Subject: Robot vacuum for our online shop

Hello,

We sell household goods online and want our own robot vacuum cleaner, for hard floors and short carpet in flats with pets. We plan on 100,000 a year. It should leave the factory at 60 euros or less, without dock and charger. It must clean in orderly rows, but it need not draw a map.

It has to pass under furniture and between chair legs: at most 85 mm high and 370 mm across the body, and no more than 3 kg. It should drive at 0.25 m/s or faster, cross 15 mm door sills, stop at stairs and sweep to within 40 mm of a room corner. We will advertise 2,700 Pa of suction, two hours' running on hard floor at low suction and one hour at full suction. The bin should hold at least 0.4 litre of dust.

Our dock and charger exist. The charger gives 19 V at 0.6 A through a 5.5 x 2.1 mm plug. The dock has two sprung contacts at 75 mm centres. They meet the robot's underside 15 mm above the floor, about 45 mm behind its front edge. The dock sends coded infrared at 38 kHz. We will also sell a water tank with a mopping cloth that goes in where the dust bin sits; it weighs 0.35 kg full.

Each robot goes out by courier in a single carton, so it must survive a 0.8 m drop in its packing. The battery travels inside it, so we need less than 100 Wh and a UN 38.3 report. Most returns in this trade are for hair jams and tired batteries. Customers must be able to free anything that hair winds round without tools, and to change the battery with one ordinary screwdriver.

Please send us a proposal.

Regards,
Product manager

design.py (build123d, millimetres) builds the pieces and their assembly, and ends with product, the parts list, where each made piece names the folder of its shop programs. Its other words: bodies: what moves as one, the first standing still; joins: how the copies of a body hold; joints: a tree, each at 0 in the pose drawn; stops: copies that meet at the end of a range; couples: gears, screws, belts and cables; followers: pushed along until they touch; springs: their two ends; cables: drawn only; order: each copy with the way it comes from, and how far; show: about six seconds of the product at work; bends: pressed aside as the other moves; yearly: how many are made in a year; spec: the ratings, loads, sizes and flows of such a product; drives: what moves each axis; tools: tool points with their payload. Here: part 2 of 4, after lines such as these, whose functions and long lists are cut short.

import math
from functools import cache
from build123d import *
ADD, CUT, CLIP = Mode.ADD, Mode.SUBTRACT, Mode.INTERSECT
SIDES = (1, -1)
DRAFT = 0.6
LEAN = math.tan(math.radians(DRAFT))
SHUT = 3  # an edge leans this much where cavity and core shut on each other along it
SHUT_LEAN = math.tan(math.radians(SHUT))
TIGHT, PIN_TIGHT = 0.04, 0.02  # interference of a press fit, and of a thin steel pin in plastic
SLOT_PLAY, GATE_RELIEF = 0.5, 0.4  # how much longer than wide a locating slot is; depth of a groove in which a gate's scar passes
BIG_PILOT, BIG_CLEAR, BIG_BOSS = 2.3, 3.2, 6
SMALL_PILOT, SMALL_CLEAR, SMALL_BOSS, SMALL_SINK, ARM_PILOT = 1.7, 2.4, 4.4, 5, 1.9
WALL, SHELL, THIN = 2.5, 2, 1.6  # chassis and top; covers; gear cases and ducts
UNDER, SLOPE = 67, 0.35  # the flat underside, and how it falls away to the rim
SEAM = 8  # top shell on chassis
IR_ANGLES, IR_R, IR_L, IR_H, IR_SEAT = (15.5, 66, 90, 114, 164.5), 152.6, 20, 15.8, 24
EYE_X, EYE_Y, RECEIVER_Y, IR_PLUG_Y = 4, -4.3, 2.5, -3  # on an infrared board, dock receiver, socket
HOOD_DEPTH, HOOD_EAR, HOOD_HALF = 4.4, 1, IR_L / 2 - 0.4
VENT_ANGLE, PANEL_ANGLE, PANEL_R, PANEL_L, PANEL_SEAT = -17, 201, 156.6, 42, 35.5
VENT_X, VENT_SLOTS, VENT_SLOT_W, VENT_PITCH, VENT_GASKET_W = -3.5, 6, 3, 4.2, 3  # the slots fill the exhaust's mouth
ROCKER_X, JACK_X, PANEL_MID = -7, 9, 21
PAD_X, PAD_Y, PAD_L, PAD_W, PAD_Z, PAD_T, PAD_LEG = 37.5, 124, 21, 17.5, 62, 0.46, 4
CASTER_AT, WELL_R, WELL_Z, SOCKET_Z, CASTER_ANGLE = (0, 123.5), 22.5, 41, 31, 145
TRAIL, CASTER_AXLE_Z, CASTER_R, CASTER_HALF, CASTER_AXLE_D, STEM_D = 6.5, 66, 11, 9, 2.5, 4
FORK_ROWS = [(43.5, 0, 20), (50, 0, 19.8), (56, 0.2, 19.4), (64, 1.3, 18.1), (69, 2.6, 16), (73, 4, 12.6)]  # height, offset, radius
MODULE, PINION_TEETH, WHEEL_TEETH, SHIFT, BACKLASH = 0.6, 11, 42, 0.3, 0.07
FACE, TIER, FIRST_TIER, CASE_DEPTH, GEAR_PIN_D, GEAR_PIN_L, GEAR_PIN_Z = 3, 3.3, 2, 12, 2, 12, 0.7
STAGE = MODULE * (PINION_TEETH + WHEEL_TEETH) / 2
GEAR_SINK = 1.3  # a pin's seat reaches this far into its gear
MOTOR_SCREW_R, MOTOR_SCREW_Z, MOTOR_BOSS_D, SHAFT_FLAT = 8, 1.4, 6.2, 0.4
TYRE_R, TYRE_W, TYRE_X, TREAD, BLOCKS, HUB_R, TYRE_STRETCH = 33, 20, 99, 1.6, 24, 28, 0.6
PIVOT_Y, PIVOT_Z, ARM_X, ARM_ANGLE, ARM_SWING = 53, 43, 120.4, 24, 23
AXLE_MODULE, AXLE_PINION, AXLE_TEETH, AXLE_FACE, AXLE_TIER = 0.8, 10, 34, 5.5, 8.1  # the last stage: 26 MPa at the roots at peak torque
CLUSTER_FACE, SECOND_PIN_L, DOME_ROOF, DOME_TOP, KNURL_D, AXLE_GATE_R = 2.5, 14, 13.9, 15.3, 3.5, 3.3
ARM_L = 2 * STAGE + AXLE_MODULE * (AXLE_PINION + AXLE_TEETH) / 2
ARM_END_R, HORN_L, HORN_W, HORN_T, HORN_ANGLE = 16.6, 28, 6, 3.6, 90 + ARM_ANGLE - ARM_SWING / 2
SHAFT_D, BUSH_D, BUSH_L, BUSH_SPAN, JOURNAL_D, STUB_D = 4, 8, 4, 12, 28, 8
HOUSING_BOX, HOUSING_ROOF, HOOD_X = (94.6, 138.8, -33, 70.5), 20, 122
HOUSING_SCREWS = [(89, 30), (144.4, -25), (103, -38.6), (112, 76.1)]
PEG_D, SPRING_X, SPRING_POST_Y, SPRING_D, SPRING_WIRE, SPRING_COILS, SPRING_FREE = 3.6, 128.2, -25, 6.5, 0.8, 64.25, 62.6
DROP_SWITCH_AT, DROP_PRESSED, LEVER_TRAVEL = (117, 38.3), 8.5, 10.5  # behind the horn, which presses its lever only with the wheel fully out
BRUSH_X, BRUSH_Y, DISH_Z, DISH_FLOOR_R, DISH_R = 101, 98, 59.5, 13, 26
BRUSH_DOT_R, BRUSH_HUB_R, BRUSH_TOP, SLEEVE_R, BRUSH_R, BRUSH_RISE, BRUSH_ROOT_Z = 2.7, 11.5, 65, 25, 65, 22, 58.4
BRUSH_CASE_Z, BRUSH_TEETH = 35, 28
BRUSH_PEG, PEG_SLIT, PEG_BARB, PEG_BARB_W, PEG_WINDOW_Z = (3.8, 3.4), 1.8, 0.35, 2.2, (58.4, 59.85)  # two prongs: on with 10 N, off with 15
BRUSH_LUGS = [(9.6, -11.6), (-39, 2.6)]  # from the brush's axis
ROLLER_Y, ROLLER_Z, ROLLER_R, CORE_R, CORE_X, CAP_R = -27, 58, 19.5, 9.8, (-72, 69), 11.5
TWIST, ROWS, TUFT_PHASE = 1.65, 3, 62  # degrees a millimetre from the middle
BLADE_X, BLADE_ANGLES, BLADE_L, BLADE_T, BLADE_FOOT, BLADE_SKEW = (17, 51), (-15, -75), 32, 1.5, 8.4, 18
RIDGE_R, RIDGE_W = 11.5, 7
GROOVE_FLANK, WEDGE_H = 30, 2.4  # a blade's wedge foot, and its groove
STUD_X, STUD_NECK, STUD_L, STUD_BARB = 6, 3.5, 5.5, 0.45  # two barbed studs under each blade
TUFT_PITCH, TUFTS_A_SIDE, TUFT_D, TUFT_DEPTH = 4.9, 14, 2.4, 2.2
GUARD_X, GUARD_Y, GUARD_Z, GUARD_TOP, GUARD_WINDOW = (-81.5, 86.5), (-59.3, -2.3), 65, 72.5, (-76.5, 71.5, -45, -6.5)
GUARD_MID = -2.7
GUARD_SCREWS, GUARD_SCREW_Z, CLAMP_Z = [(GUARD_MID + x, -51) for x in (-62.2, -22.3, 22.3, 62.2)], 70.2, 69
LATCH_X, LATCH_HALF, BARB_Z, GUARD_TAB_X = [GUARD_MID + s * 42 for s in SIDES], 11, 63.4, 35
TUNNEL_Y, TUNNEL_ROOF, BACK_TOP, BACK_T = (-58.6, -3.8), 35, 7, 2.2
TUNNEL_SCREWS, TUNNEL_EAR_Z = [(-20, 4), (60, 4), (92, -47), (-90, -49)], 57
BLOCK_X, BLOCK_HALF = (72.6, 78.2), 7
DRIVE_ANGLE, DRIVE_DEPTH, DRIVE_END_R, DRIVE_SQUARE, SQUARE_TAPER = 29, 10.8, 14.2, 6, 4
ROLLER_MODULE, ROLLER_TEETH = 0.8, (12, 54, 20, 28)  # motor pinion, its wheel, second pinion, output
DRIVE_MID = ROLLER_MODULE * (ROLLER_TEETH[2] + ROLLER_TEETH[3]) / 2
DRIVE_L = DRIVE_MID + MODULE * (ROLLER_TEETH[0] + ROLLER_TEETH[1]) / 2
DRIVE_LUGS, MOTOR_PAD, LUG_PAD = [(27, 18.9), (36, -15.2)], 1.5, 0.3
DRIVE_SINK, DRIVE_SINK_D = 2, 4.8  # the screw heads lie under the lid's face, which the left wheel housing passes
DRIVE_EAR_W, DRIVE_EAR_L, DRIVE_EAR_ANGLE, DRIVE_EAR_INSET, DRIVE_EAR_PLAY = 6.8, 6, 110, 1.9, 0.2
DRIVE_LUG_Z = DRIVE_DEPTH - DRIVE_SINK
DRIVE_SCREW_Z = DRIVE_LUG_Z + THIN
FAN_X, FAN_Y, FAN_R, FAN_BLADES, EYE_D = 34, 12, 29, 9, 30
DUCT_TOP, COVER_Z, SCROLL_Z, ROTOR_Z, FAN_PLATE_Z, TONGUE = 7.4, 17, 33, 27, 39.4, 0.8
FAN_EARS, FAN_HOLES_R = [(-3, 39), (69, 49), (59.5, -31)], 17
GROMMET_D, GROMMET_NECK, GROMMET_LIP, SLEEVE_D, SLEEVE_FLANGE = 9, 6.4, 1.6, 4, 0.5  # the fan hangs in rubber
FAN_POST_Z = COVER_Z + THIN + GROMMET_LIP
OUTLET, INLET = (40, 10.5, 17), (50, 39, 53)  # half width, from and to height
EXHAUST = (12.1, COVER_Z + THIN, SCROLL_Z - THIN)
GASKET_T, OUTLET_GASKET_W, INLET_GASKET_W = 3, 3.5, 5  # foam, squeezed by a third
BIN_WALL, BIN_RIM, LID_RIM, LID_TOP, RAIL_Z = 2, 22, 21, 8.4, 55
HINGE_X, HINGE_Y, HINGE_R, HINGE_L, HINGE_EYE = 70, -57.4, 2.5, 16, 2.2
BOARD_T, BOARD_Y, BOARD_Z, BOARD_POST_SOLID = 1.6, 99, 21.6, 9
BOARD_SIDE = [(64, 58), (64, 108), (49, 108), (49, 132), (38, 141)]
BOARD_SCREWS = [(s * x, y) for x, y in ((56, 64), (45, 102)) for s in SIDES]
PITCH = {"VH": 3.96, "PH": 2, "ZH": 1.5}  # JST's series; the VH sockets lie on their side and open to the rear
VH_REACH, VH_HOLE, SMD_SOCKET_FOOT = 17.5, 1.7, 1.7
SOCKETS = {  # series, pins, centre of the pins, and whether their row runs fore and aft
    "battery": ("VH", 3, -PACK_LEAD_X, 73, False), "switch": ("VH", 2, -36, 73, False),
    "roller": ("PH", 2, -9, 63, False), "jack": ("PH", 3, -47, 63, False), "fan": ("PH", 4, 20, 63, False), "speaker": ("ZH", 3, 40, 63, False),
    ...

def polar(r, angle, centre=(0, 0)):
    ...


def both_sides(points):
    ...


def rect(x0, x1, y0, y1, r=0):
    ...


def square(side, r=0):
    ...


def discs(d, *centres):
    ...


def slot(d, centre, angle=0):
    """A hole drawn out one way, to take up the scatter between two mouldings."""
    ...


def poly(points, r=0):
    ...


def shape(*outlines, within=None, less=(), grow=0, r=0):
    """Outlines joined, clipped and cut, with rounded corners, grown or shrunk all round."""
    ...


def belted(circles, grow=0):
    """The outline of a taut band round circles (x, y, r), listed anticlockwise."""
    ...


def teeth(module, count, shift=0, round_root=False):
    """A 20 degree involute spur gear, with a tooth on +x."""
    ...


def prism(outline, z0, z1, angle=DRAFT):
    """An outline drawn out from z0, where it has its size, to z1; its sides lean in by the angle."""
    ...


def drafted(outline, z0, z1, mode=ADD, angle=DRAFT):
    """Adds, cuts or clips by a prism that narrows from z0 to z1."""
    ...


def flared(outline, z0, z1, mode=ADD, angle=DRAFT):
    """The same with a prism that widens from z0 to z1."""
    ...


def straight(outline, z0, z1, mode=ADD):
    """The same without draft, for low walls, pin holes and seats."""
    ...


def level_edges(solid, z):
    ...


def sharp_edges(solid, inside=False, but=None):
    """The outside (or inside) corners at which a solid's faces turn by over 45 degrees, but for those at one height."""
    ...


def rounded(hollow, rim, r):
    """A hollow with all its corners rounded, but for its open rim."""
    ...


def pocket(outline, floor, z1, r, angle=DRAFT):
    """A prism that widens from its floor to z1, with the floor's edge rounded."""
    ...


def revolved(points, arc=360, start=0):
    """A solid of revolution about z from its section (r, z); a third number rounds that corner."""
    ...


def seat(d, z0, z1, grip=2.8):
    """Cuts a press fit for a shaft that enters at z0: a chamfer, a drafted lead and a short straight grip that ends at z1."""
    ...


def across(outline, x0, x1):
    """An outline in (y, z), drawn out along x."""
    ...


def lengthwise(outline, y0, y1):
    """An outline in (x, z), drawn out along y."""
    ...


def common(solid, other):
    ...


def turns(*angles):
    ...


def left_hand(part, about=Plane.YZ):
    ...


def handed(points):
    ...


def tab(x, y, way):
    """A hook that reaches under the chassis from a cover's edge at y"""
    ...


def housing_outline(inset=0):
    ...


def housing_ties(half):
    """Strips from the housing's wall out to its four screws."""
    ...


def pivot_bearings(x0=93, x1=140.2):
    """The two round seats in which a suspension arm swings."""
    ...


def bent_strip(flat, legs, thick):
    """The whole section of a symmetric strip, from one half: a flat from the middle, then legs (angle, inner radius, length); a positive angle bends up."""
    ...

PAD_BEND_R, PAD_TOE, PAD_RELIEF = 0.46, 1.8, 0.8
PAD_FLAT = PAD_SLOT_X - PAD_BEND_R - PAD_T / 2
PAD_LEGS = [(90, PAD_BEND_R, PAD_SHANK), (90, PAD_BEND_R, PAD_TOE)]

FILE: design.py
def charging_pad(legs):
    with BuildPart() as pad:
        add(lengthwise(bent_strip(PAD_FLAT, legs, PAD_T), -PAD_LEG / 2, PAD_LEG / 2))
        reliefs = [rect(s * (PAD_FLAT - 0.5), s * PAD_L, -PAD_LEG / 2 - PAD_RELIEF, PAD_LEG / 2 + PAD_RELIEF) for s in SIDES]
        straight(shape(rect(-PAD_L / 2, PAD_L / 2, -PAD_W / 2, PAD_W / 2, 2), less=reliefs), 0, PAD_T)
    return pad.part


@cache
def make_charging_pad():
    """A plated contact; its two legs are clinched behind the chassis."""
    return charging_pad(PAD_LEGS)


def panel_blank():
    straight(rect(-PANEL_L / 2, PANEL_L / 2, SEAM + 0.1 - PANEL_MID, PANEL_SEAT - PANEL_MID, 0.5), 0, SHELL)


@cache
def make_switch_panel():
    """Carries the power switch (cut-out 13.7 x 8.5) and the M8 charging socket"""
    with BuildPart() as panel:
        panel_blank()
        straight(shape(rect(ROCKER_X - 6.85, ROCKER_X + 6.85, -4.25, 4.25), discs(8.2, (JACK_X, 0))), -1, 3, CUT)
    return panel.part


@cache
def make_vent_grille():
    """The exhaust's outlet"""
    with BuildPart() as grille:
        panel_blank()
        with Locations((VENT_X, -PANEL_MID)):
            with GridLocations(VENT_PITCH, 0, VENT_SLOTS, 1):
                straight(rect(-VENT_SLOT_W / 2, VENT_SLOT_W / 2, *EXHAUST[1:], 0.8), -1, 3, CUT)
    return grille.part


def board_outline():
    return Pos(0, -BOARD_Y) * shape(poly(both_sides(BOARD_SIDE), 1.5), less=[discs(BIG_CLEAR, *BOARD_SCREWS)])


@cache
def make_main_board():
    """Controller, gyroscope, radio, charger, supplies and motor drivers"""
    with BuildPart() as board:
        straight(board_outline(), 0, BOARD_T)
        for series, pins, x, y, _ in (SOCKETS["battery"], SOCKETS["switch"]):
            with Locations((-x, y - BOARD_Y)), GridLocations(PITCH[series], 0, pins, 1):
                straight(discs(VH_HOLE), 0, BOARD_T, CUT)
    return board.part


@cache
def make_infrared_board():
    """An emitter and a phototransistor that sense walls, and a 38 kHz receiver for the dock and the remote control"""
    with BuildPart() as board:
        straight(rect(-IR_L / 2, IR_L / 2, -IR_H / 2, IR_H / 2), 0, BOARD_T)
    return board.part


@cache
def make_sensor_hood():
    """Gives each of an infrared board's three eyes a black cell of its own. Black glue seals its webs to the board, and its ears share the board's grooves"""
    top, waist, half = -IR_H / 2, EYE_Y + 3.7, EYE_X + 3.1
    cells = [rect(x - w, x + w, EYE_Y - 2.45, EYE_Y + 2.45) for x, w in ((EYE_X, 2), (-EYE_X, 2), (0, 0.9))]
    with BuildPart() as hood:
        drafted(shape(rect(-half, half, top, waist), rect(-5.5, 5.5, top, IR_H / 2 - 1.1)), 0, HOOD_DEPTH)
        straight(rect(-HOOD_HALF, HOOD_HALF, top, waist), 0, HOOD_EAR)
        flared(shape(*cells, rect(-4.4, 4.4, waist, RECEIVER_Y + 3.1)), 0, HOOD_DEPTH + 1, CUT)
    return hood.part


# Gear cases. Each lies on its motor's face at z = 0; three tiers of gears stand between its floor and its lid.

ARM_PINS = [(STAGE, 0), (2 * STAGE, 0)]
ARM_OUTLINE = [(0, 0, 12.5), (STAGE, 0, 15.4), (ARM_L, 0, ARM_END_R), (STAGE, 0, 15.4)]
ARM_LUGS = [(43.5, -17.9), (34, 17.6), polar(14.4, HORN_ANGLE)]
ARM_MOTOR_SCREWS = [(0, s * MOTOR_SCREW_R) for s in SIDES]
HORN_TIP = polar(HORN_L, HORN_ANGLE)
LID_TOP_Z = CASE_DEPTH + THIN
BUSH_Z = (THIN - BUSH_L, -BUSH_SPAN)

BRUSH_SECOND = polar(MODULE * (PINION_TEETH + BRUSH_TEETH) / 2, 224)
BRUSH_FIRST = polar(STAGE, 180, BRUSH_SECOND)
BRUSH_MOTOR_ANGLE = 68  # round the first cluster, so that the pinion stands clear of the second cluster's wheel
BRUSH_MOTOR = polar(STAGE, BRUSH_MOTOR_ANGLE, BRUSH_FIRST)
BRUSH_PINS = [BRUSH_FIRST, BRUSH_SECOND]
BRUSH_OUTLINE = [(0, 0, 11), (*BRUSH_MOTOR, 12.5), (*BRUSH_FIRST, 15.4), (*BRUSH_SECOND, 15.4)]
BRUSH_MOTOR_TURN = BRUSH_MOTOR_ANGLE + 90
BRUSH_MOTOR_SCREWS = [polar(s * MOTOR_SCREW_R, BRUSH_MOTOR_TURN, BRUSH_MOTOR) for s in SIDES]
SLEEVE_END = 54.4 - BRUSH_CASE_Z


def tier(k):
    return FIRST_TIER + k * TIER


def gear_tray(outline, lugs, lug_d, pins, motor, motor_screws):
    """Floor, wall, screw lugs, pin seats and motor holes of a gear case."""
    drafted(shape(belted(outline), discs(lug_d, *lugs)), 0, CASE_DEPTH)
    add(pocket(belted(outline, -1.8), THIN, CASE_DEPTH + 1, THIN / 2), mode=CUT)
    for k, centre in enumerate(pins):
        drafted(discs(4.8, centre), THIN - 0.5, tier(k) + GEAR_SINK - 0.2)
    straight(discs(GEAR_PIN_D - PIN_TIGHT, *pins), GEAR_PIN_Z, tier(2), CUT)
    straight(discs(5.1, *motor_screws), MOTOR_SCREW_Z, THIN + 1, CUT)
    straight(shape(discs(MOTOR_BOSS_D + 0.1, motor), discs(2.8, *motor_screws)), -0.01, tier(1), CUT)


def gear_lid(outline, pins, motor, holes):
    """The plate that shuts a gear case and holds the pins' other ends."""
    straight(outline, CASE_DEPTH, LID_TOP_Z)
    drafted(discs(4.8, pins[0]), CASE_DEPTH + 0.5, tier(2) - 0.1)
    straight(discs(4.8, pins[1]), CASE_DEPTH + 0.5, tier(2) + FACE + 0.2)
    drafted(shape(discs(6.4, motor), less=[discs(4.1, motor)]), CASE_DEPTH + 0.5, tier(1) + 0.2)  # keeps the pinion on its shaft
    # A round hole on the second pin locates the lid, and a slot on the first clocks it
    straight(shape(slot(GEAR_PIN_D + 0.05, pins[0]), discs(GEAR_PIN_D + 0.05, pins[1])), tier(1), GEAR_PIN_Z + GEAR_PIN_L + 0.1, CUT)
    straight(holes, tier(1), LID_TOP_Z + 0.01, CUT)


def horn():
    return belted([(*polar(11, HORN_ANGLE), HORN_W / 2), (*HORN_TIP, HORN_W / 2)])


@cache
def make_right_arm():
    """Suspension arm and gear case; it swings on the cup that holds the motor."""
    with BuildPart() as arm:
        drafted(horn(), 0, HORN_T)
        straight(discs(JOURNAL_D + 1.9), 0, THIN)
        gear_tray(ARM_OUTLINE, ARM_LUGS, 5.4, ARM_PINS, (0, 0), ARM_MOTOR_SCREWS)
        drafted(discs(PEG_D, HORN_TIP), HORN_T - 0.5, LID_TOP_Z - 0.2)  # peg for the spring, its end borne by the lid
        shoulder = HOUSING_BOX[0] + SHELL + 0.5 - ARM_X
        add(revolved([(12.3, 0), (JOURNAL_D / 2 + 0.95, 0), (JOURNAL_D / 2 + 0.7, shoulder), (JOURNAL_D / 2, shoulder), (JOURNAL_D / 2, shoulder - 2.9), (12.6, shoulder - 2.9)]))
        with Locations((ARM_L, 0)):
            drafted(discs(BUSH_D + 4.2), 0, -BUSH_SPAN)
        fillet([root for root in level_edges(arm, 0) if root.is_closed and root.radius > BUSH_D / 2], THIN / 2)  # in the cup, and round the bushes' boss
        with Locations((ARM_L, 0)):
            seat(BUSH_D, THIN, BUSH_Z[0])
            seat(BUSH_D, -BUSH_SPAN, BUSH_L - BUSH_SPAN)
            drafted(discs(BUSH_D - 1.4), -BUSH_SPAN, 0, CUT)
        drafted(discs(ARM_PILOT, *ARM_LUGS), CASE_DEPTH, 2, CUT)
    return arm.part


@cache
def make_right_arm_lid():
    with BuildPart() as lid:
        gear_lid(shape(belted(ARM_OUTLINE, -0.13), discs(5.14, *ARM_LUGS), horn()), ARM_PINS, (0, 0), shape(discs(SMALL_CLEAR, *ARM_LUGS), slot(PEG_D, HORN_TIP, HORN_ANGLE)))
        dome = [(*ARM_PINS[1], 7.4), (ARM_L, 0, ARM_END_R - 0.13)]  # over the last stage
        straight(belted(dome), CASE_DEPTH, DOME_TOP)
        straight(belted(dome, -THIN), tier(2), DOME_ROOF, CUT)
        groove = shape(discs(2 * AXLE_GATE_R + 2.4, (ARM_L, 0)), less=[discs(2 * AXLE_GATE_R - 2.4, (ARM_L, 0))])
        straight(groove, DOME_ROOF, DOME_ROOF + GATE_RELIEF, CUT)  # clears the scar of the axle gear's gate
        straight(discs(4.8, ARM_PINS[1]), DOME_ROOF + 0.5, AXLE_TIER + AXLE_FACE + 0.15)
        straight(discs(GEAR_PIN_D + 0.05, ARM_PINS[1]), tier(2), GEAR_PIN_Z + SECOND_PIN_L + 0.05, CUT)
        shoulder = HOUSING_BOX[1] - SHELL - 0.5 - ARM_X
        add(revolved([(0, LID_TOP_Z), (6, LID_TOP_Z), (6, shoulder), (STUB_D / 2, shoulder), (STUB_D / 2, shoulder + 2.5), (STUB_D / 2 - 0.4, shoulder + 2.9), (0, shoulder + 2.9)]))
        drafted(discs(4), CASE_DEPTH - 1, shoulder + 1.4, CUT)
    return lid.part


@cache
def make_left_arm():
    return left_hand(make_right_arm(), Plane.XZ)


@cache
def make_left_arm_lid():
    return left_hand(make_right_arm_lid(), Plane.XZ)


def flatted(d, less=0):
    """The section of a motor's D-cut shaft."""
    return shape(discs(d - less), within=rect(-d, (d - less) / 2 - SHAFT_FLAT, -d, d))


@cache
def make_pinion():
    """On the wheel and side brush motors"""
    with BuildPart() as pinion:
        straight(shape(teeth(MODULE, PINION_TEETH, SHIFT), less=[flatted(2, TIGHT)]), 0, FACE + 0.2)
    return pinion.part


@cache
def make_cluster_gear():
    """42 and 11 teeth; one runs in each wheel drive and two in each side brush drive"""
    with BuildPart() as gear:
        straight(teeth(MODULE, WHEEL_TEETH, -SHIFT), 0, CLUSTER_FACE)  # the next gear's gate scar passes over it
        straight(shape(discs(19.5), less=[discs(9.5)]), CLUSTER_FACE - 0.7, FACE, CUT)
        straight(teeth(MODULE, PINION_TEETH, SHIFT), CLUSTER_FACE, FACE + TIER)
        straight(discs(GEAR_PIN_D + 0.1), -1, 8, CUT)
        straight(discs(5.2), -1, GEAR_SINK, CUT)
    return gear.part


@cache
def make_wheel_cluster():
    """42 teeth of module 0.6 and the last stage's wide pinion"""
    with BuildPart() as gear:
        straight(teeth(MODULE, WHEEL_TEETH, -SHIFT), 0, CLUSTER_FACE)
        straight(shape(discs(19.5), less=[discs(11.5)]), CLUSTER_FACE - 0.7, FACE, CUT)
        straight(teeth(AXLE_MODULE, AXLE_PINION, SHIFT, True), CLUSTER_FACE, AXLE_TIER + AXLE_FACE - tier(1))
        straight(discs(GEAR_PIN_D + 0.1), -1, 10, CUT)
        straight(discs(5.2), -1, GEAR_SINK, CUT)
    return gear.part


@cache
def make_axle_gear():
    """Pressed on the wheel shaft's knurl, up to its step"""
    foot = THIN + 0.2 - AXLE_TIER
    with BuildPart() as gear:
        straight(teeth(AXLE_MODULE, AXLE_TEETH, -SHIFT, True), 0, AXLE_FACE)
        drafted(discs(20.4), 0, AXLE_FACE - 2.2, CUT)
        drafted(discs(7.3), AXLE_FACE - 2, foot)
        seat(KNURL_D, foot, AXLE_FACE, 9)
    return gear.part


HUB_FLOOR, HUB_BOSS = 1.5, ARM_X - BUSH_SPAN - 0.4 - TYRE_X
HUB_OPENING, HUB_SPOKE_W = (9, 24), 8  # inner and outer radius of the openings, and the spokes between them
SHAFT_STEP, SHAFT_L = (ARM_X + z - TYRE_X - HUB_FLOOR for z in (THIN, AXLE_TIER + AXLE_FACE))
SHAFT_PROFILE = [(0, 0), (SHAFT_D / 2 - 0.3, 0), (SHAFT_D / 2, 0.3), (SHAFT_D / 2, SHAFT_STEP), (KNURL_D / 2, SHAFT_STEP + 0.5), (KNURL_D / 2, SHAFT_L - 0.3), (KNURL_D / 2 - 0.3, SHAFT_L), (0, SHAFT_L)]


@cache
def make_wheel_shaft():
    """Knurled at both ends. The gear's end is stepped down, so that its knurl passes through the bushes"""
    with BuildPart() as shaft:
        add(revolved(SHAFT_PROFILE))
    return shaft.part


def hub_outline(r=HUB_R):
    """The rim with six keys for the tyre."""
    with BuildSketch() as sketch:
        Circle(r)
        with PolarLocations(r, 6):
            Rectangle(1.6, 3)
    return sketch.sketch


@cache
def make_wheel_hub():
    with BuildPart() as hub:
        drafted(hub_outline(), TYRE_W, 0)
        with BuildPart(mode=CUT):
            add(pocket(discs(2 * (HUB_R - WALL)), WALL + 0.3, TYRE_W + 1, WALL / 2))
            flared(shape(discs(16), less=[discs(13.4)]), 13, 1, CUT)  # lip that keeps hair out
            flared(discs(8.6), HUB_BOSS, 1, CUT)
            with PolarLocations(0, 3, 30):  # a rib on each spoke
                flared(rect(7.4, HUB_R, -0.6, 0.6), 12, 1, CUT)
        straight(shape(discs(2 * HUB_R - 7), less=[discs(16)]), -1, 0.6, CUT)  # dished face
        inner, outer = HUB_OPENING
        spokes = [Rot(0, 0, 120 * k) * rect(0, HUB_R, -HUB_SPOKE_W / 2, HUB_SPOKE_W / 2) for k in range(3)]
        straight(Rot(0, 0, 30) * shape(discs(2 * outer), less=[discs(2 * inner), *spokes], r=3), -1, WALL + 1, CUT)  # fingers reach through for hair
        seat(SHAFT_D, HUB_BOSS, HUB_FLOOR, 6)
    return hub.part


@cache
def make_tyre():
    """Two rows of blocks, half a pitch apart. It is stretched over the hub."""
    with BuildPart() as tyre:
        for end, phase in ((0, 0), (TYRE_W, 180 / BLOCKS)):
            with BuildSketch(mode=Mode.PRIVATE) as row:
                Circle(TYRE_R - TREAD)
                with PolarLocations(TYRE_R - TREAD, BLOCKS, phase):
                    Rectangle(2 * TREAD + 1, 4.8)
                Circle(TYRE_R, mode=CLIP)
            drafted(row.sketch, TYRE_W / 2, end, angle=1.5)
        drafted(hub_outline(HUB_R - TYRE_STRETCH), TYRE_W, 0, CUT)
    return tyre.part


def arm_point(u, v, swing=0):
    """(y, z) of a point of the right arm."""
    a = math.radians(ARM_ANGLE - swing)
    return PIVOT_Y - u * math.cos(a) - v * math.sin(a), PIVOT_Z + u * math.sin(a) - v * math.cos(a)


AXLE_IN = arm_point(ARM_L, 0, ARM_SWING)
SPRING_Z = arm_point(*HORN_TIP)[1]
SPRING_POST_TOP = SPRING_Z - 3.6

HORN_SLOT = (PIVOT_Z - HOUSING_ROOF) * math.tan(math.radians(ARM_SWING / 2)) + HORN_W / 2 / math.cos(math.radians(ARM_SWING / 2))
SWITCH_PITCH, TAG_PITCH, SWITCH_T = 6.5, 5.08, 5.8


@cache
def housing_body(inset):
    low, foot, r = PIVOT_Z + inset, 26, 1.5 * SHELL - inset
    walls = prism(housing_outline(inset), low, 1)
    hood = common(across(discs(2 * (TYRE_R + 3.7 - inset), AXLE_IN), 90, 130), prism(rect(90, HOOD_X - inset, -40, 80), foot, 2))
    with BuildPart() as body:
        add(rounded(common(walls, prism(rect(90, 145, -40, 80), HOUSING_ROOF + inset, 50, 0)), low, r))
        add(rounded(common(walls, hood), foot, r))
    return body.part


@cache
def make_right_wheel_housing():
    """Covers the wheel, caps the arm's bearings and stops its swing"""
    with BuildPart() as housing:
        add(housing_body(0))
        straight(housing_ties(3.4), PIVOT_Z - SHELL, PIVOT_Z)
        add(housing_body(SHELL), mode=CUT)
        straight(discs(BIG_CLEAR, *HOUSING_SCREWS), 40, 44, CUT)
        add(pivot_bearings(), mode=CUT)
        straight(rect(ARM_X - 0.6, ARM_X + LID_TOP_Z + 0.6, PIVOT_Y - HORN_SLOT, PIVOT_Y + HORN_SLOT), HOUSING_ROOF - 1, HOUSING_ROOF + 3, CUT)
        flared(rect(ARM_X + 2, ARM_X + 10, AXLE_IN[0] - 1, AXLE_IN[0] + 1), AXLE_IN[1] - ARM_END_R + 0.01, HOUSING_ROOF + 1)  # bears the robot's weight
        flared(discs(SMALL_BOSS, (SPRING_X, SPRING_POST_Y)), SPRING_POST_TOP, HOUSING_ROOF + 1)
        drafted(discs(SMALL_PILOT, (SPRING_X, SPRING_POST_Y)), SPRING_POST_TOP, HOUSING_ROOF, CUT)
        x, y = DROP_SWITCH_AT
        straight(discs(1.9, (x - SWITCH_PITCH / 2, y), (x + SWITCH_PITCH / 2, y)), HOUSING_ROOF + 1, HOUSING_ROOF - 3)
    return housing.part


@cache
def make_left_wheel_housing():
    return left_hand(make_right_wheel_housing())


SPRING_FROM = (arm_point(*HORN_TIP)[0] + (PEG_D + SPRING_WIRE) / 2, SPRING_Z)
SPRING_L = SPRING_FROM[0] - SPRING_POST_Y + (SMALL_BOSS + SPRING_WIRE) / 2 + 0.05


def coil(d, wire, length):
    with BuildPart() as spring:
        straight(shape(discs(d), less=[discs(d - 2 * wire)]), 0, length)
    return spring.part


@cache
def make_suspension_spring():
    """An extension spring, hooked round the arm's peg and the housing's post"""
    hook = SPRING_D - SPRING_WIRE
    eye = shape(discs(hook), less=[discs(SPRING_D - 2 * SPRING_WIRE)])
    with BuildPart() as spring:
        straight(discs(SPRING_D), hook - SPRING_WIRE / 2, SPRING_L - hook + SPRING_WIRE / 2)
        straight(discs(SPRING_D - 2 * SPRING_WIRE), hook + SPRING_WIRE / 2, SPRING_L - hook - SPRING_WIRE / 2, CUT)
        add(lengthwise(Pos(0, hook / 2) * eye, -SPRING_WIRE / 2, SPRING_WIRE / 2))
        add(across(Pos(0, SPRING_L - hook / 2) * eye, -SPRING_WIRE / 2, SPRING_WIRE / 2))
    return spring.part


# Side brushes


@cache
def make_right_brush_case():
    """Carries the flat motor and three stages of gears"""
    with BuildPart() as case:
        gear_tray(BRUSH_OUTLINE, BRUSH_LUGS, 7, BRUSH_PINS, BRUSH_MOTOR, BRUSH_MOTOR_SCREWS)
        drafted(discs(3.2, polar(5, 44)), THIN - 0.5, tier(2) - 0.2)  # takes the brush's thrust
        flared(discs(BIG_CLEAR, *BRUSH_LUGS), 0, CASE_DEPTH + 1, CUT)
    return case.part


@cache
def make_right_brush_lid():
    """Its sleeve is the brush's bearing"""
    with BuildPart() as lid:
        gear_lid(shape(belted(BRUSH_OUTLINE, -0.13), discs(6.74, *BRUSH_LUGS)), BRUSH_PINS, BRUSH_MOTOR, discs(BIG_CLEAR, *BRUSH_LUGS))
        drafted(discs(9.4), LID_TOP_Z - 0.5, SLEEVE_END)
        straight(discs(8), CASE_DEPTH + 0.5, tier(2) + FACE + 0.2)
        drafted(discs(6.25), tier(2) + FACE, SLEEVE_END + 1, CUT)
    return lid.part


@cache
def make_left_brush_case():
    return left_hand(make_right_brush_case())


@cache
def make_left_brush_lid():
    return left_hand(make_right_brush_lid())


PEG_FROM, PEG_TO, CORE_FLANGE_Z = SLEEVE_END + BRUSH_CASE_Z + 0.3, 62.4, 61


def peg_outline(grow=0):
    x, y = (side / 2 + grow for side in BRUSH_PEG)
    return rect(-x, x, -y, y, 0.5)


def peg_windows(x0, x1):
    return across(rect(-PEG_BARB_W / 2 - 0.15, PEG_BARB_W / 2 + 0.15, *PEG_WINDOW_Z), x0, x1)


@cache
def make_brush_gear():
    """Output gear with its shaft and the split peg that the brush snaps on"""
    level, side = BRUSH_CASE_Z + tier(2), BRUSH_PEG[0] / 2
    low, high = (z - level for z in PEG_WINDOW_Z)
    barb = [(side - 0.1, low - 0.15), (side + PEG_BARB, low + 0.45), (side + PEG_BARB, low + 0.55), (side - 0.1, high + 0.2)]
    with BuildPart() as gear:
        straight(teeth(MODULE, BRUSH_TEETH, -SHIFT), 0, FACE)
        drafted(discs(6), FACE, PEG_FROM - level)
        drafted(peg_outline(), PEG_FROM - level, PEG_TO - level)
        add(lengthwise(poly(both_sides(barb)), -PEG_BARB_W / 2, PEG_BARB_W / 2))
        flared(rect(-PEG_SLIT / 2, PEG_SLIT / 2, -3, 3), PEG_FROM - level, PEG_TO - level + 1, CUT)
        drafted(discs(2.8), -1, PEG_FROM - level - 1.5, CUT)
    return gear.part


@cache
def make_brush_core():
    """The rigid centre of a side brush; its end shows as the dot."""
    with BuildPart() as core:
        add(revolved([(0, PEG_FROM), (3.7, PEG_FROM), (3.78, CORE_FLANGE_Z), (6.5, CORE_FLANGE_Z), (6.5, PEG_TO), (3.7, PEG_TO), (3.7, 63.5), (BRUSH_DOT_R, 63.5), (BRUSH_DOT_R, BRUSH_TOP), (0, BRUSH_TOP)]))
        with PolarLocations(6.5, 3, 60):  # keys for the soft hub
            straight(discs(3), 60, 63, CUT)
        drafted(peg_outline(0.05), PEG_FROM, PEG_TO + 0.1, CUT)
        drafted(peg_outline(0.4), PEG_FROM, PEG_FROM + 0.6, CUT, 35)  # lead-in for the barbs
        add(peg_windows(-5, 5), mode=CUT)
    return core.part


RISE = math.tan(math.radians(BRUSH_RISE))
TUFT_FROM, TUFT_T = 13, 1.3
ARMS = (0, 120, 240)


def along_arm(r0, r1, half):
    """The section of a side brush's arm, which rises toward the floor."""
    return poly([(r0, BRUSH_ROOT_Z + r0 * RISE - half), (r1, BRUSH_ROOT_Z + r1 * RISE - half), (r1, BRUSH_ROOT_Z + r1 * RISE + half), (r0, BRUSH_ROOT_Z + r0 * RISE + half)])


@cache
def make_bristle_tuft():
    root, spread, strands = 1.9, 4.2, 5
    edge = lambda k, half: -half + 2 * half * k / strands
    fan = []
    for k in range(strands):
        tip = BRUSH_R - 0.25 * abs(k - 2) - 0.6 * (k % 2)
        fan += [(tip, edge(k, spread) + 0.25), (tip, edge(k + 1, spread) - 0.25), (SLEEVE_R + 7, edge(k + 1, root + 0.4))]
    with BuildPart() as tuft:
        straight(poly([(TUFT_FROM, -root), (SLEEVE_R + 1, -root), *fan[:-1], (SLEEVE_R + 1, root), (TUFT_FROM, root)]), 55, 90)
        add(lengthwise(along_arm(TUFT_FROM - 1, BRUSH_R + 1, TUFT_T / 2), -6, 6), mode=CLIP)
    return tuft.part


@cache
def make_brush_hub():
    """The soft hub and its three sleeves, moulded over the core and the tufts."""
    with BuildPart() as hub:
        with BuildSketch(Plane.XZ):
            with BuildLine():
                Polyline((BRUSH_DOT_R, BRUSH_TOP), (0, BRUSH_TOP), (0, DISH_Z + 0.5), (BRUSH_HUB_R, DISH_Z + 0.5), (BRUSH_HUB_R, 62.2))
                ThreePointArc((BRUSH_HUB_R, 62.2), (7, 64.2), (BRUSH_DOT_R, BRUSH_TOP))
            make_face()
        revolve(axis=Axis.Z)
        with turns(*ARMS):
            add(lengthwise(along_arm(8.5, SLEEVE_R, 1.7), -3, 3))
            add(make_bristle_tuft(), mode=CUT)
        add(make_brush_core(), mode=CUT)
        straight(discs(7), PEG_FROM, 63, CUT)
    return hub.part


# Caster

FORK_POCKET = (2.7, 14.7, -5.2, CASTER_AXLE_Z - CASTER_R - 1.2)  # centre, radius, flat side, floor
FORK_BOSS_Z, AXLE_L, ROLLER_HUB_HALF = WELL_Z + 1.2, 32, 12.9


def fork_pocket():
    centre, r, side, floor = FORK_POCKET
    return pocket(shape(discs(2 * r, (centre, 0)), within=rect(side, 30, -30, 30), r=3), floor, 80, 1, angle=1)


def fork_axle_hole(reach=25):
    return lengthwise(discs(CASTER_AXLE_D - TIGHT, (TRAIL, CASTER_AXLE_Z)), -reach, reach)


@cache
def make_caster_fork():
    floor = FORK_POCKET[3] - 1.8
    with BuildPart() as fork:
        for z, x, r in FORK_ROWS:
            with BuildSketch(Plane.XY.offset(z)):
                add(discs(2 * r, (x, 0)))
        loft()
        add(lengthwise(poly([(-22, 80), (-22, 72.4), (-7.5, 72.4), (-4.6, 69), (9, 68.5), (22, 57.5), (22, 80)]), -25, 25), mode=CUT)
        add(fork_pocket(), mode=CUT)
        add(rounded(prism(discs(35.8), 43, floor), 43, 1), mode=CUT)
        for z, x, r in ((floor - 1, 0, 17.7), (60, 0.5, 16.7), (67, 2, 14.6)):  # cored behind the pocket
            with BuildSketch(Plane.XY.offset(z)):
                add(shape(discs(2 * r, (x, 0)), within=rect(-30, FORK_POCKET[2] - 1.7 - (z - 50) * 0.03, -30, 30), r=1.2))
        loft(mode=CUT, ruled=True)
        flared(discs(STEM_D + 4), FORK_BOSS_Z, floor + 0.5)
        seat(STEM_D, FORK_BOSS_Z, STEM_Z[1])
        add(fork_axle_hole(), mode=CUT)
    return fork.part


@cache
def make_caster_roller():
    with BuildPart() as roller:
        with BuildSketch(Plane.XZ):
            with BuildLine():
                ThreePointArc((CASTER_R - 3, -CASTER_HALF), (CASTER_R, 0), (CASTER_R - 3, CASTER_HALF))
                bore = CASTER_AXLE_D / 2 + 0.04
                half = [(CASTER_R - 4.2, CASTER_HALF), (CASTER_R - 4.3, 1), (3, 1), (2.7, ROLLER_HUB_HALF), (bore + ROLLER_HUB_HALF * LEAN, ROLLER_HUB_HALF)]
                Polyline((CASTER_R - 3, CASTER_HALF), *half, (bore, 0), *((r, -z) for r, z in reversed(half)), (CASTER_R - 3, -CASTER_HALF))
            make_face()
        revolve(axis=Axis.Z)
    return roller.part


STEM_Z = (SOCKET_Z - 3, FORK_POCKET[3] - 2.3)
STEM_GROOVE, GROOVE_D, RING_CORD, COLLAR_R = (SOCKET_Z - 1.1, SOCKET_Z), 3.2, 0.7, 3.5


@cache
def make_caster_stem():
    """Collar, knurl and a groove. The O-ring 3.2 x 0.7 in it is a detent, not a seal: it springs out behind the socket, and the caster pulls out for cleaning"""
    r, (a, b), (g0, g1) = STEM_D / 2, STEM_Z, STEM_GROOVE
    with BuildPart() as stem:
        add(revolved([(0, a), (r - 0.3, a), (r, a + 0.3), (r, g0), (GROOVE_D / 2, g0), (GROOVE_D / 2, g1), (r, g1), (r, WELL_Z), (COLLAR_R, WELL_Z), (COLLAR_R, FORK_BOSS_Z),
                      (r, FORK_BOSS_Z), (r, b - 0.3), (r - 0.3, b), (0, b)]))
    return stem.part


# Roller. Its angles run from +z toward +y.

BLADES = [(s * x, angle + 360 * k / ROWS) for k in range(ROWS) for x, angle in zip(BLADE_X, BLADE_ANGLES) for s in SIDES]
TUFT_X = [(n + 0.5) * TUFT_PITCH for n in range(-TUFTS_A_SIDE, TUFTS_A_SIDE)]
TUFTS = [(x, TUFT_PHASE - TWIST * abs(x) + 360 * k / ROWS) for k in range(ROWS) for x in TUFT_X]
BORE_R, PLUG_L, CAP_KEY, ROLLER_PIN_Z = 6.1, 3, 2.4, -5.8


def on_roller(x, angle, r=0):
    return Rot(-angle, 0, 0) * Pos(x, 0, r)


def blade_place(x, angle):
    return on_roller(x, angle, BLADE_FOOT) * Rot(0, 0, -math.copysign(BLADE_SKEW, x))


def round_x(points):
    """A solid of revolution about x from its section (r, x)."""
    return Plane.YZ * revolved(points)


def wedge(half, high):
    """Half the section of a blade's foot, or of its groove."""
    return [(half, 0), (half + high * math.tan(math.radians(GROOVE_FLANK)), high)]


@cache
def moulded_roller_core():
    """A tube with three chevron ridges, each grooved for its blades."""
    (x0, x1), half = CORE_X, BLADE_X[0]
    with BuildPart() as core:
        add(round_x([(BORE_R, x0), (CORE_R, x0), (CORE_R, x1), (BORE_R, x1), (BORE_R, x1 - PLUG_L), (5.4, 1.5), (0, 1.5), (0, -1.5), (5.4, -1.5), (BORE_R, x0 + PLUG_L)]))
        add(across(rect(-12, 12, -CAP_KEY / 2, CAP_KEY / 2), x0 - 1, x0 + 2), mode=CUT)
        for x, angle in BLADES:  # in four straight lengths
            reach = across(shape(discs(2 * RIDGE_R), less=[discs(2 * CORE_R - 4)]), x - half, x + half)
            add(common(blade_place(x, angle) * prism(rect(-BLADE_L, BLADE_L, -RIDGE_W / 2, RIDGE_W / 2), -6, 4), reach))
            groove = blade_place(x, angle) * across(poly(both_sides(wedge(BLADE_T / 2, 4))), -BLADE_L, BLADE_L)
            add(common(groove, across(square(30), x - half, x + half)), mode=CUT)
    return core.part


def roller_holes():
    """Place and depth of each hole: blind ones for the tufts, and through ones for the blades' studs."""
    studs = [blade_place(*b) * Pos(s * STUD_X, 0, 1) for b in BLADES for s in SIDES]
    return [(on_roller(*t, CORE_R), TUFT_DEPTH) for t in TUFTS] + [(place, STUD_L) for place in studs]


@cache
def make_roller_core():
    with BuildPart() as core:
        add(moulded_roller_core())
        add([place * revolved([(0, -depth - TUFT_D * 0.3), (TUFT_D / 2, -depth), (TUFT_D / 2, 1), (0, 1)]) for place, depth in roller_holes()], mode=CUT)
    return core.part


@cache
def make_roller_blade():
    """Its wedge foot is pushed into the groove until the barbs of its studs spring out inside the core."""
    high, half, r = ROLLER_R - 0.5 - BLADE_FOOT, BLADE_L / 2, TUFT_D / 2 - 0.05
    with BuildPart() as blade:
        with BuildSketch(Plane.XZ):
            with BuildLine():
                Polyline(*both_sides([(half, high - 0.7), (half, 0)]))
                ThreePointArc((-half, high - 0.7), (0, high), (half, high - 0.7))
            make_face()
        extrude(amount=BLADE_T / 2, both=True)
        add(across(poly(both_sides([*wedge(BLADE_T / 2, WEDGE_H), (BLADE_T / 2, WEDGE_H + 0.8)])), -half, half))
        with Locations(*handed([(STUD_X, 0)])):
            add(revolved([(0, -STUD_L), (r - 0.4, -STUD_L), (r + STUD_BARB, -STUD_NECK - 0.3), (r + STUD_BARB, -STUD_NECK), (r, -STUD_NECK), (r, 1.5), (0, 1.5)]))
    return blade.part


@cache
def make_roller_tuft():
    high, root = ROLLER_R - CORE_R + TUFT_DEPTH - 0.1, TUFT_D / 2 + 0.03
    with BuildPart() as tuft:
        add(revolved([(0, 0.1), (root - 0.1, 0.1), (root, 0.2), (root, TUFT_DEPTH), (2.3, high), (0, high)]))
    return tuft.part


@cache
def make_drive_cap():
    """Keyed into the roller's left end; its square socket takes the drive."""
    with BuildPart() as cap:
        plug = BORE_R - 0.03
        add(revolved([(0, -PLUG_L), (plug - 0.3, -PLUG_L), (plug, 0.3 - PLUG_L), (plug, 0), (CAP_R, 0), (CAP_R - 0.1, 5.5), (CAP_R - 1.5, 5.5), (CAP_R - 1.6, THIN), (6, THIN), (5.9, 5.5), (0, 5.5)]))
        straight(rect(-CAP_KEY / 2 + 0.05, CAP_KEY / 2 - 0.05, 0.3 - CORE_R, CORE_R - 0.3), -1.9, 0.5)
        drafted(square(DRIVE_SQUARE + 0.2), 5.7, -1, CUT, SQUARE_TAPER)
    return cap.part


@cache
def make_idle_cap():
    """Carries the steel pin at the roller's right end."""
    with BuildPart() as cap:
        plug = BORE_R - 0.03
        add(revolved([(0, -7), (3.2, -7), (3.3, -0.4), (plug - 1.5, -0.4), (plug - 1.45, -PLUG_L), (plug - 0.3, -PLUG_L), (plug, 0.3 - PLUG_L), (plug, 0), (CAP_R, 0), (CAP_R, 3),
                      (CAP_R - 1.3, 3), (CAP_R - 1.3, THIN), (0, THIN)]))
        seat(3, THIN, ROLLER_PIN_Z, 5)
    return cap.part


@cache
def make_felt_seal():
    """Keeps hair out of the bearing"""
    with BuildPart() as felt:
        straight(shape(discs(13), less=[discs(3.2)]), 0, 2)
    return felt.part


@cache
def make_bearing_block():
    """The roller's bearing. It lifts out with the roller, captive under the pin's head"""
    length = BLOCK_X[1] - BLOCK_X[0]
    with BuildPart() as block:
        drafted(square(2 * BLOCK_HALF, 1.5), 0, length)
        flared(shape(square(2 * (BLOCK_HALF - THIN), 1), less=[discs(6.6)]), THIN, length + 1, CUT)
        straight(discs(3.1), -1, length + 1, CUT)
        straight(discs(8), length - 1.3, length + 1, CUT)
    return block.part


def drive_point(u, v):
    """(y, z) of a point of the roller's gear case."""
    a = math.radians(DRIVE_ANGLE)
    return ROLLER_Y + u * math.sin(a) - v * math.cos(a), ROLLER_Z - u * math.cos(a) - v * math.sin(a)


@cache
def tunnel_body(inset):
    t, (y0, y1), low = inset, TUNNEL_Y, GUARD_Z + inset
    top = TUNNEL_ROOF + t
    back, front = (lambda z: y0 + t + (GUARD_Z - z) * LEAN), (lambda z: y1 - t - (GUARD_Z - z) * LEAN)
    with BuildSketch() as section:
        Polygon((back(low), low), (back(top), top), (front(top), top), (front(low), low), align=None)
        fillet(section.vertices().group_by(Axis.Y)[0].sort_by(Axis.X)[-1], 22.8 - t)
    with BuildPart() as body:
        add(across(section.sketch, -90, 90))
        drafted(rect(GUARD_X[0] + t, GUARD_X[1] - t, -70, 10), low, 30, CLIP)
    return body.part


def tunnel_windows(y0=-59):
    """Dirt inlet, air outlet, latch slots and room for the bin's hinges."""
    ways = [rect(-half, half, z0, z1, 2) for half, z0, z1 in (INLET, OUTLET)]
    slots = [rect(x - LATCH_HALF - 0.6, x + LATCH_HALF + 0.6, BARB_Z - 3, BARB_Z + 0.15) for x in LATCH_X]
    hinges = [rect(s * HINGE_X - 9, s * HINGE_X + 9, BIN_RIM - 3.5, BIN_RIM + 3.5) for s in SIDES]
    return lengthwise(shape(*ways, *slots, *hinges), y0, -55)


def tunnel_ears():
    inward = [(min(max(x, GUARD_X[0] + 4), GUARD_X[1] - 4), min(y, TUNNEL_Y[1] - 4)) for x, y in TUNNEL_SCREWS]
    return shape(*(belted([(*a, 3.4), (*b, 3.4)]) for a, b in zip(TUNNEL_SCREWS, inward)))


def tunnel_notches():
    """The seat of the gear case's spigot, and room for the guard's tabs."""
    r, rise = 6.9, 20
    throat = across(belted([(ROLLER_Y, ROLLER_Z, r), (ROLLER_Y, ROLLER_Z + rise, r + rise * SHUT_LEAN)]), GUARD_X[0] - 3, GUARD_X[0] + 3)
    seat = common(throat, prism(rect(GUARD_X[0] - 1, 0, *TUNNEL_Y), ROLLER_Z - r - 1, UNDER, -SHUT))
    return [seat, *(prism(rect(s * GUARD_TAB_X - 6.5, s * GUARD_TAB_X + 6.5, TUNNEL_Y[1] - 3, TUNNEL_Y[1] + 1), GUARD_Z - 2.6, UNDER, -SHUT) for s in SIDES)]


def drive_screw_hole(x0=GUARD_X[0] - 1):
    return across(discs(SMALL_PILOT, drive_point(*DRIVE_LUGS[0])), x0, GUARD_X[0] + 8)


@cache
def make_roller_housing():
    """The tunnel over the roller; its back is the front wall of the bin's bay"""
    (x0, x1), y0 = GUARD_X, TUNNEL_Y[0]
    with BuildPart() as housing:
        add(tunnel_body(0))
        rise = (GUARD_Z - TUNNEL_ROOF) * LEAN
        drafted(rect(x0 + rise, x1 - rise, y0 + rise, y0 + rise + BACK_T), TUNNEL_ROOF, BACK_TOP)
        fillet(sharp_edges(housing, inside=True), SHELL / 2)
        straight(tunnel_ears(), TUNNEL_EAR_Z - SHELL, TUNNEL_EAR_Z)
        flared(discs(BIG_BOSS, FAN_EARS[2]), FAN_POST_Z, TUNNEL_ROOF + 1)
        y, z = drive_point(*DRIVE_LUGS[0])
        flared(rect(x0 + LUG_PAD + 0.03, x0 + 9, y - 2.1, y + 2.1), z - 2.4, TUNNEL_ROOF + 1)
        with BuildPart(mode=CUT):
            add(rounded(tunnel_body(SHELL), GUARD_Z + SHELL, SHELL / 2))
            for s in SIDES:  # seat of the bearing block
                y = ROLLER_Y + s * (BLOCK_HALF + 0.2)
                flared(rect(BLOCK_X[0] + 1, x1 + 1, y, y + s * 1.4), ROLLER_Z - 1, TUNNEL_ROOF, CUT)
            flared(rect(BLOCK_X[0] + 1, x1 + 1, ROLLER_Y - 0.7, ROLLER_Y + 0.7), ROLLER_Z - BLOCK_HALF, TUNNEL_ROOF, CUT)
        add([*tunnel_notches(), tunnel_windows(), drive_screw_hole()], mode=CUT)
        straight(discs(BIG_CLEAR, *TUNNEL_SCREWS), 54, 58, CUT)
        drafted(discs(BIG_PILOT, FAN_EARS[2]), FAN_POST_Z, TUNNEL_ROOF - 0.5, CUT)
    return housing.part


DRIVE_OUTLINE = [(0, DRIVE_END_R), (DRIVE_MID, 19), (DRIVE_L, 14)]


def drive_outline(grow=0):
    return shape(*(discs(2 * (r + grow), (u, 0)) for u, r in DRIVE_OUTLINE))


def drive_ears(grow=0):
    """Strips from the gear case's two screws inward across its wall."""
    r = DRIVE_EAR_W / 2 + grow
    return shape(*(belted([(*lug, r), (*polar(DRIVE_EAR_L, -s * DRIVE_EAR_ANGLE, lug), r)]) for s, lug in zip(SIDES, DRIVE_LUGS)))


def drive_counterbores():
    return prism(discs(DRIVE_SINK_D, *DRIVE_LUGS), DRIVE_SCREW_Z, DRIVE_DEPTH + THIN + 1, -DRAFT)


DRIVE_MOTOR_SCREWS = [(DRIVE_L, s * MOTOR_SCREW_R) for s in SIDES]
DRIVE_TIERS = (2, 6.3)
CLUSTER_PIN_Z, CLUSTER_PIN_L, CLUSTER_SEAT = 1, 10, 4.2


@cache
def make_drive_case():
    """The roller's gear case; its round end shows beside the guard."""
    with BuildPart() as case:
        drafted(shape(drive_outline(), discs(6, *DRIVE_LUGS)), 0, DRIVE_DEPTH)
        add(pocket(drive_outline(-1.7), THIN, DRIVE_DEPTH + 1, THIN / 2), mode=CUT)
        flared(drive_ears(DRIVE_EAR_PLAY), DRIVE_LUG_Z, DRIVE_DEPTH + 1, CUT)  # notches for the lid's ears
        straight(discs(24, (DRIVE_L, 0)), -MOTOR_PAD, 0)
        straight(discs(4, DRIVE_LUGS[0]), -LUG_PAD, 0)
        drafted(discs(13.6), 0, -3.5)
        drafted(discs(6.4, (DRIVE_MID, 0)), 1, CLUSTER_SEAT)
        straight(discs(3 - TIGHT, (DRIVE_MID, 0)), CLUSTER_PIN_Z, CLUSTER_SEAT + 1, CUT)
        straight(shape(discs(10.1, (DRIVE_L, 0)), discs(2.8, *DRIVE_MOTOR_SCREWS)), -4, 3, CUT)
        for end in (-4, 3):
            flared(discs(9.15), 0, end, CUT)
        flared(discs(SMALL_CLEAR, DRIVE_LUGS[0]), -LUG_PAD, 12, CUT)
        drafted(discs(SMALL_PILOT, DRIVE_LUGS[1]), DRIVE_LUG_Z, 2, CUT)
    return case.part


@cache
def make_drive_lid():
    """Its two ears step down into the case's wall, and take the screw heads in counterbores"""
    with BuildPart() as lid:
        top = DRIVE_DEPTH + THIN
        for u, r in DRIVE_OUTLINE:
            with Locations((u, 0)):
                add(revolved([(0, DRIVE_DEPTH), (r - 0.12, DRIVE_DEPTH), (r - 0.12, top - 0.9), (r - 1, top), (0, top)]))
        straight(drive_ears(), DRIVE_DEPTH, top)
        drafted(shape(drive_ears(), less=[drive_outline(-DRIVE_EAR_INSET)]), DRIVE_DEPTH, DRIVE_LUG_Z)
        add(drive_counterbores(), mode=CUT)
        drafted(shape(discs(4.8), less=[discs(2)]), DRIVE_DEPTH + 0.5, DRIVE_TIERS[1] - 0.1)  # steadies the output gear
        straight(discs(6.4, (DRIVE_MID, 0)), DRIVE_DEPTH + 0.5, DRIVE_TIERS[1] + 3.7)
        straight(discs(3.05, (DRIVE_MID, 0)), 9, CLUSTER_PIN_Z + CLUSTER_PIN_L + 0.1, CUT)
        straight(discs(SMALL_CLEAR, *DRIVE_LUGS), DRIVE_LUG_Z - 1, top, CUT)
    return lid.part


@cache
def make_roller_pinion():
    """On the roller's motor"""
    with BuildPart() as pinion:
        straight(shape(teeth(MODULE, ROLLER_TEETH[0], SHIFT), less=[flatted(2.3, TIGHT)]), 0, 4.4)
    return pinion.part


@cache
def make_roller_cluster():
    """54 teeth of module 0.6 and 20 of module 0.8"""
    with BuildPart() as gear:
        straight(teeth(MODULE, ROLLER_TEETH[1], -SHIFT), 0, 3.5)
        straight(shape(discs(27), less=[discs(18.5)]), -1, 1.6, CUT)
        straight(teeth(ROLLER_MODULE, ROLLER_TEETH[2]), DRIVE_TIERS[0] - DRIVE_TIERS[1], 0)
        drafted(shape(discs(10.6), less=[discs(6.6)]), -5, 1.6, CUT)
        straight(discs(3.1), -6, 5, CUT)
        straight(discs(8), -6, CLUSTER_SEAT + 0.2 - DRIVE_TIERS[1], CUT)
    return gear.part


@cache
def make_roller_gear():
    """Output gear, journal and square drive"""
    with BuildPart() as gear:
        straight(teeth(ROLLER_MODULE, ROLLER_TEETH[3]), 0, 4)
        straight(shape(discs(17), less=[discs(11)]), -1, 2, CUT)
        drafted(discs(9), 0, -5.7)
        drafted(square(DRIVE_SQUARE, 0.8), -5.7, -10.5, angle=SQUARE_TAPER)
        drafted(discs(3), 5, -9, CUT)
    return gear.part


@cache
def guard_body(inset):
    (x0, x1), (y0, y1), t = GUARD_X, GUARD_Y, inset
    low, top, share = GUARD_Z - t, GUARD_TOP - t, inset / 1.8
    back = [(-48, top), (-48, GUARD_TOP - 3.5 * share), (-54, GUARD_TOP - 3.5 * share), (y0 - 1, 68 - 2.4 * share)] if t else [(-50, top), (y0 - 1, 68)]
    with BuildPart() as body:
        add(across(poly([(y1 + 1, low), (y1 + 1, UNDER - t), (-6.5, UNDER + 0.4 - t), (-21, top), *back, (y0 - 1, low)]), -90, 90))
        drafted(rect(x0 + t, x1 - t, y0 + t, y1 - t, 2 - t / 2), low, 74, CLIP)
    return body.part


LATCH_GAP = [(-55.1, 70.5), (-55.05, BARB_Z), (-53.95, 54.7), (-52.85, 54.7), (-52.7, 69.5)]  # 6 N close it; the barb, which catches by 0.6, then moves 0.9


def latch_width(x, grow=0):
    half = LATCH_HALF + grow + (73 - BARB_Z) * SHUT_LEAN
    return prism(rect(x - half, x + half, -62, -50), 73, 52, SHUT)


def latch_window(x, grow=0):
    """The gap in the guard's rear edge in which a spring stands."""
    y, z = LATCH_GAP[-1]
    foot = BARB_Z - 0.3
    return prism(shape(rect(x - LATCH_HALF - 2, x + LATCH_HALF + 2, -63, y), grow=grow - (z - foot) * SHUT_LEAN), foot, 80, -SHUT)


def guard_window():
    return prism(shape(rect(*GUARD_WINDOW), grow=-0.3), GUARD_Z - 1, 80, -SHUT)


@cache
def make_guard():
    """The frame round the roller, with two tabs in front and two U-springs behind."""
    with BuildPart() as guard:
        add(guard_body(0))
        add(guard_body(1.8), mode=CUT)
        add(guard_window(), mode=CUT)
        spring = [(-51.3, 69.5), (-51.5, 54.2), (-52.2, 53.4), (-54.3, 53.4), (-55, 54.2), (-55.85, 60.3), (-57.2, BARB_Z - 0.5), (-57.2, BARB_Z), (-56.2, BARB_Z), (-56.1, 70.5), *LATCH_GAP]
        for x in LATCH_X:
            add(latch_window(x), mode=CUT)
            add(common(across(poly(spring), x - 20, x + 20), latch_width(x)))
            flared(shape(*(rect(x + s * LATCH_HALF, x + s * (LATCH_HALF + 1), -58, -54) for s in SIDES)), BARB_Z, 74, CUT)
            straight(shape(*(rect(x + s * 7, x + s * 12, -57, -54.5) for s in SIDES)), 67.6, 72, CUT)
        add([tab(s * GUARD_TAB_X, GUARD_Y[1], 1) for s in SIDES])
        straight(rect(GUARD_MID - 8, GUARD_MID + 8, GUARD_Y[1] - 0.7, GUARD_Y[1] + 1), GUARD_Z - 1, 74, CUT)  # notch in the front edge
        flared(rect(BLOCK_X[0] + 0.6, BLOCK_X[1] + 1, ROLLER_Y - 0.7, ROLLER_Y + 0.7), ROLLER_Z + BLOCK_HALF + 0.05, GUARD_TOP - 1)  # trap the bearing block
        flared(rect(BLOCK_X[1] + 0.4, BLOCK_X[1] + 1.8, ROLLER_Y - 6, ROLLER_Y + 6), ROLLER_Z + 3, GUARD_TOP - 1)
        for x in (GUARD_X[0] + 3.6, GUARD_X[1] - 3.6):  # bear on the housing's front wall against the two springs
            flared(rect(x - 0.7, x + 0.7, TUNNEL_Y[1] - SHELL - 4, TUNNEL_Y[1] - SHELL - 0.15), GUARD_Z - 1.5, UNDER - 0.4)
        straight(discs(SMALL_SINK, *GUARD_SCREWS), GUARD_SCREW_Z, 74, CUT)
        straight(discs(SMALL_CLEAR, *GUARD_SCREWS), 66, 74, CUT)
    return guard.part


@cache
def make_clamp_bar():
    """Clamps the scraper behind the guard's rear bar"""
    with BuildPart() as bar:
        straight(rect(GUARD_WINDOW[0], GUARD_WINDOW[1], -51, -45.2), CLAMP_Z - 1.8, CLAMP_Z)
        drafted(discs(SMALL_BOSS + 0.2, *GUARD_SCREWS), CLAMP_Z, CLAMP_Z - 6.5)
        flared(discs(SMALL_PILOT - 0.1, *GUARD_SCREWS), CLAMP_Z, 60, CUT)
    return bar.part


SCRAPER = [(-47.8, CLAMP_Z - 0.15), (-43.8, CLAMP_Z - 0.15), (-43.5, 71), (-41.3, 75.4), (-42.2, 75.8), (-44.8, 71.2), (-44.8, 70.7), (-47.8, 70.7)]
SCRAPER_X = (GUARD_WINDOW[0] + 0.4, GUARD_WINDOW[1] - 0.4)


@cache
def make_scraper():
    with BuildPart() as scraper:
        with BuildSketch(Plane.YZ.offset(SCRAPER_X[0])):
            Polygon(*SCRAPER, align=None)
        extrude(amount=SCRAPER_X[1] - SCRAPER_X[0], dir=(1, 0, 0))
    return scraper.part


# Fan and ducts

FAN_AT = (FAN_X, FAN_Y)
FAN_HOLES = [polar(FAN_HOLES_R, a, FAN_AT) for a in (30, 150, 270)]
DUCT_END = TUNNEL_Y[0] + 4.4
EAR_ANGLES = (146, 50, 270)


@cache
def scroll_outline(grow=0):
    """A volute of two half circles, and the exhaust that leaves it for the right rear."""
    x, y = FAN_AT
    with BuildSketch() as sketch:
        with BuildLine():
            ThreePointArc((x + 45, y), (x + 4, y + 41), (x - 37, y))
            ThreePointArc((x - 37, y), (x - 3, y - 34), (x + 27, y - 16))
            FilletPolyline((x + 27, y - 16), (x + 33, y - 16), (x + 33, -51), (110, -51), (165, -66), radius=2.6)
            Line((165, -66), (165, -37))
            FilletPolyline((165, -37), (x + 45, -37), (x + 45, y), radius=8)
        make_face()
        if grow:
            offset(amount=grow, kind=Kind.INTERSECTION)
    return sketch.sketch


def behind_vent():
    return Rot(0, 0, VENT_ANGLE) * rect(-100, PANEL_R - 2 * GASKET_T / 3, -100, 120)


def to_vent(outline):
    return shape(outline, within=behind_vent())

@cache
def make_fan_scroll():
    with BuildPart() as scroll:
        drafted(scroll_outline(THIN), COVER_Z + THIN, SCROLL_Z, angle=SHUT)
        fillet(level_edges(scroll, SCROLL_Z), 1.5 * THIN)
        drafted(behind_vent(), COVER_Z + THIN, SCROLL_Z + 1, CLIP)
        with BuildPart(mode=CUT) as volute:
            drafted(scroll_outline(), COVER_Z + THIN, SCROLL_Z - THIN, angle=SHUT)
            fillet(level_edges(volute, SCROLL_Z - THIN), THIN / 2)
        drafted(discs(BIG_BOSS, *FAN_HOLES), SCROLL_Z - 0.5, FAN_PLATE_Z)
        drafted(discs(BIG_PILOT, *FAN_HOLES), FAN_PLATE_Z, SCROLL_Z - 0.9, CUT)
        straight(discs(25.4, FAN_AT), 30, 34, CUT)
    return scroll.part


def duct_outline(grow=0):
    half = OUTLET[0] - 2
    return belted([(-half, DUCT_END + 4, 2), (half, DUCT_END + 4, 2), (*FAN_AT, 18)], grow)


def duct_mouth(grow=0):
    return rect(-OUTLET[0] - grow - 0.4, OUTLET[0] + grow + 0.4, DUCT_END - THIN + grow - 2 * (grow < THIN), DUCT_END + 4.4 + grow)


def mouth_outline(grow=0):
    return shape(duct_outline(grow), duct_mouth(grow))


@cache
def make_fan_cover():
    """Shuts the scroll, floors the suction duct and carries the three forked ears that take the fan's grommets."""
    ears = [belted([(*a, 5.2), (*polar(-8, angle, a), 5.2)]) for a, angle in zip(FAN_EARS, EAR_ANGLES)]
    forks = [belted([(*a, GROMMET_NECK / 2 - 0.3), (*polar(7, angle, a), GROMMET_NECK / 2 - 0.3)]) for a, angle in zip(FAN_EARS, EAR_ANGLES)]
    with BuildPart() as cover:
        straight(shape(to_vent(scroll_outline(THIN)), mouth_outline(THIN), *ears, rect(50, 70, -24, 0), less=[discs(EYE_D, FAN_AT), discs(GROMMET_NECK, *FAN_EARS), *forks]), COVER_Z, COVER_Z + THIN)
        # Tongues locate the scroll and the duct for welding
        straight(shape(to_vent(scroll_outline(-0.1)), less=[scroll_outline(-1.1)]), COVER_Z + THIN, COVER_Z + THIN + TONGUE)
        straight(shape(duct_outline(-0.15), within=rect(-60, 60, DUCT_END + 6, 60), less=[duct_outline(-1.15)]), COVER_Z, COVER_Z - TONGUE)
    return cover.part


@cache
def make_suction_duct():
    with BuildPart() as duct:
        drafted(mouth_outline(THIN), COVER_Z, DUCT_TOP)
        for outline in (duct_outline(), duct_mouth()):
            add(rounded(prism(outline, COVER_Z, DUCT_TOP + THIN, SHUT), COVER_Z, THIN / 2), mode=CUT)
    return duct.part
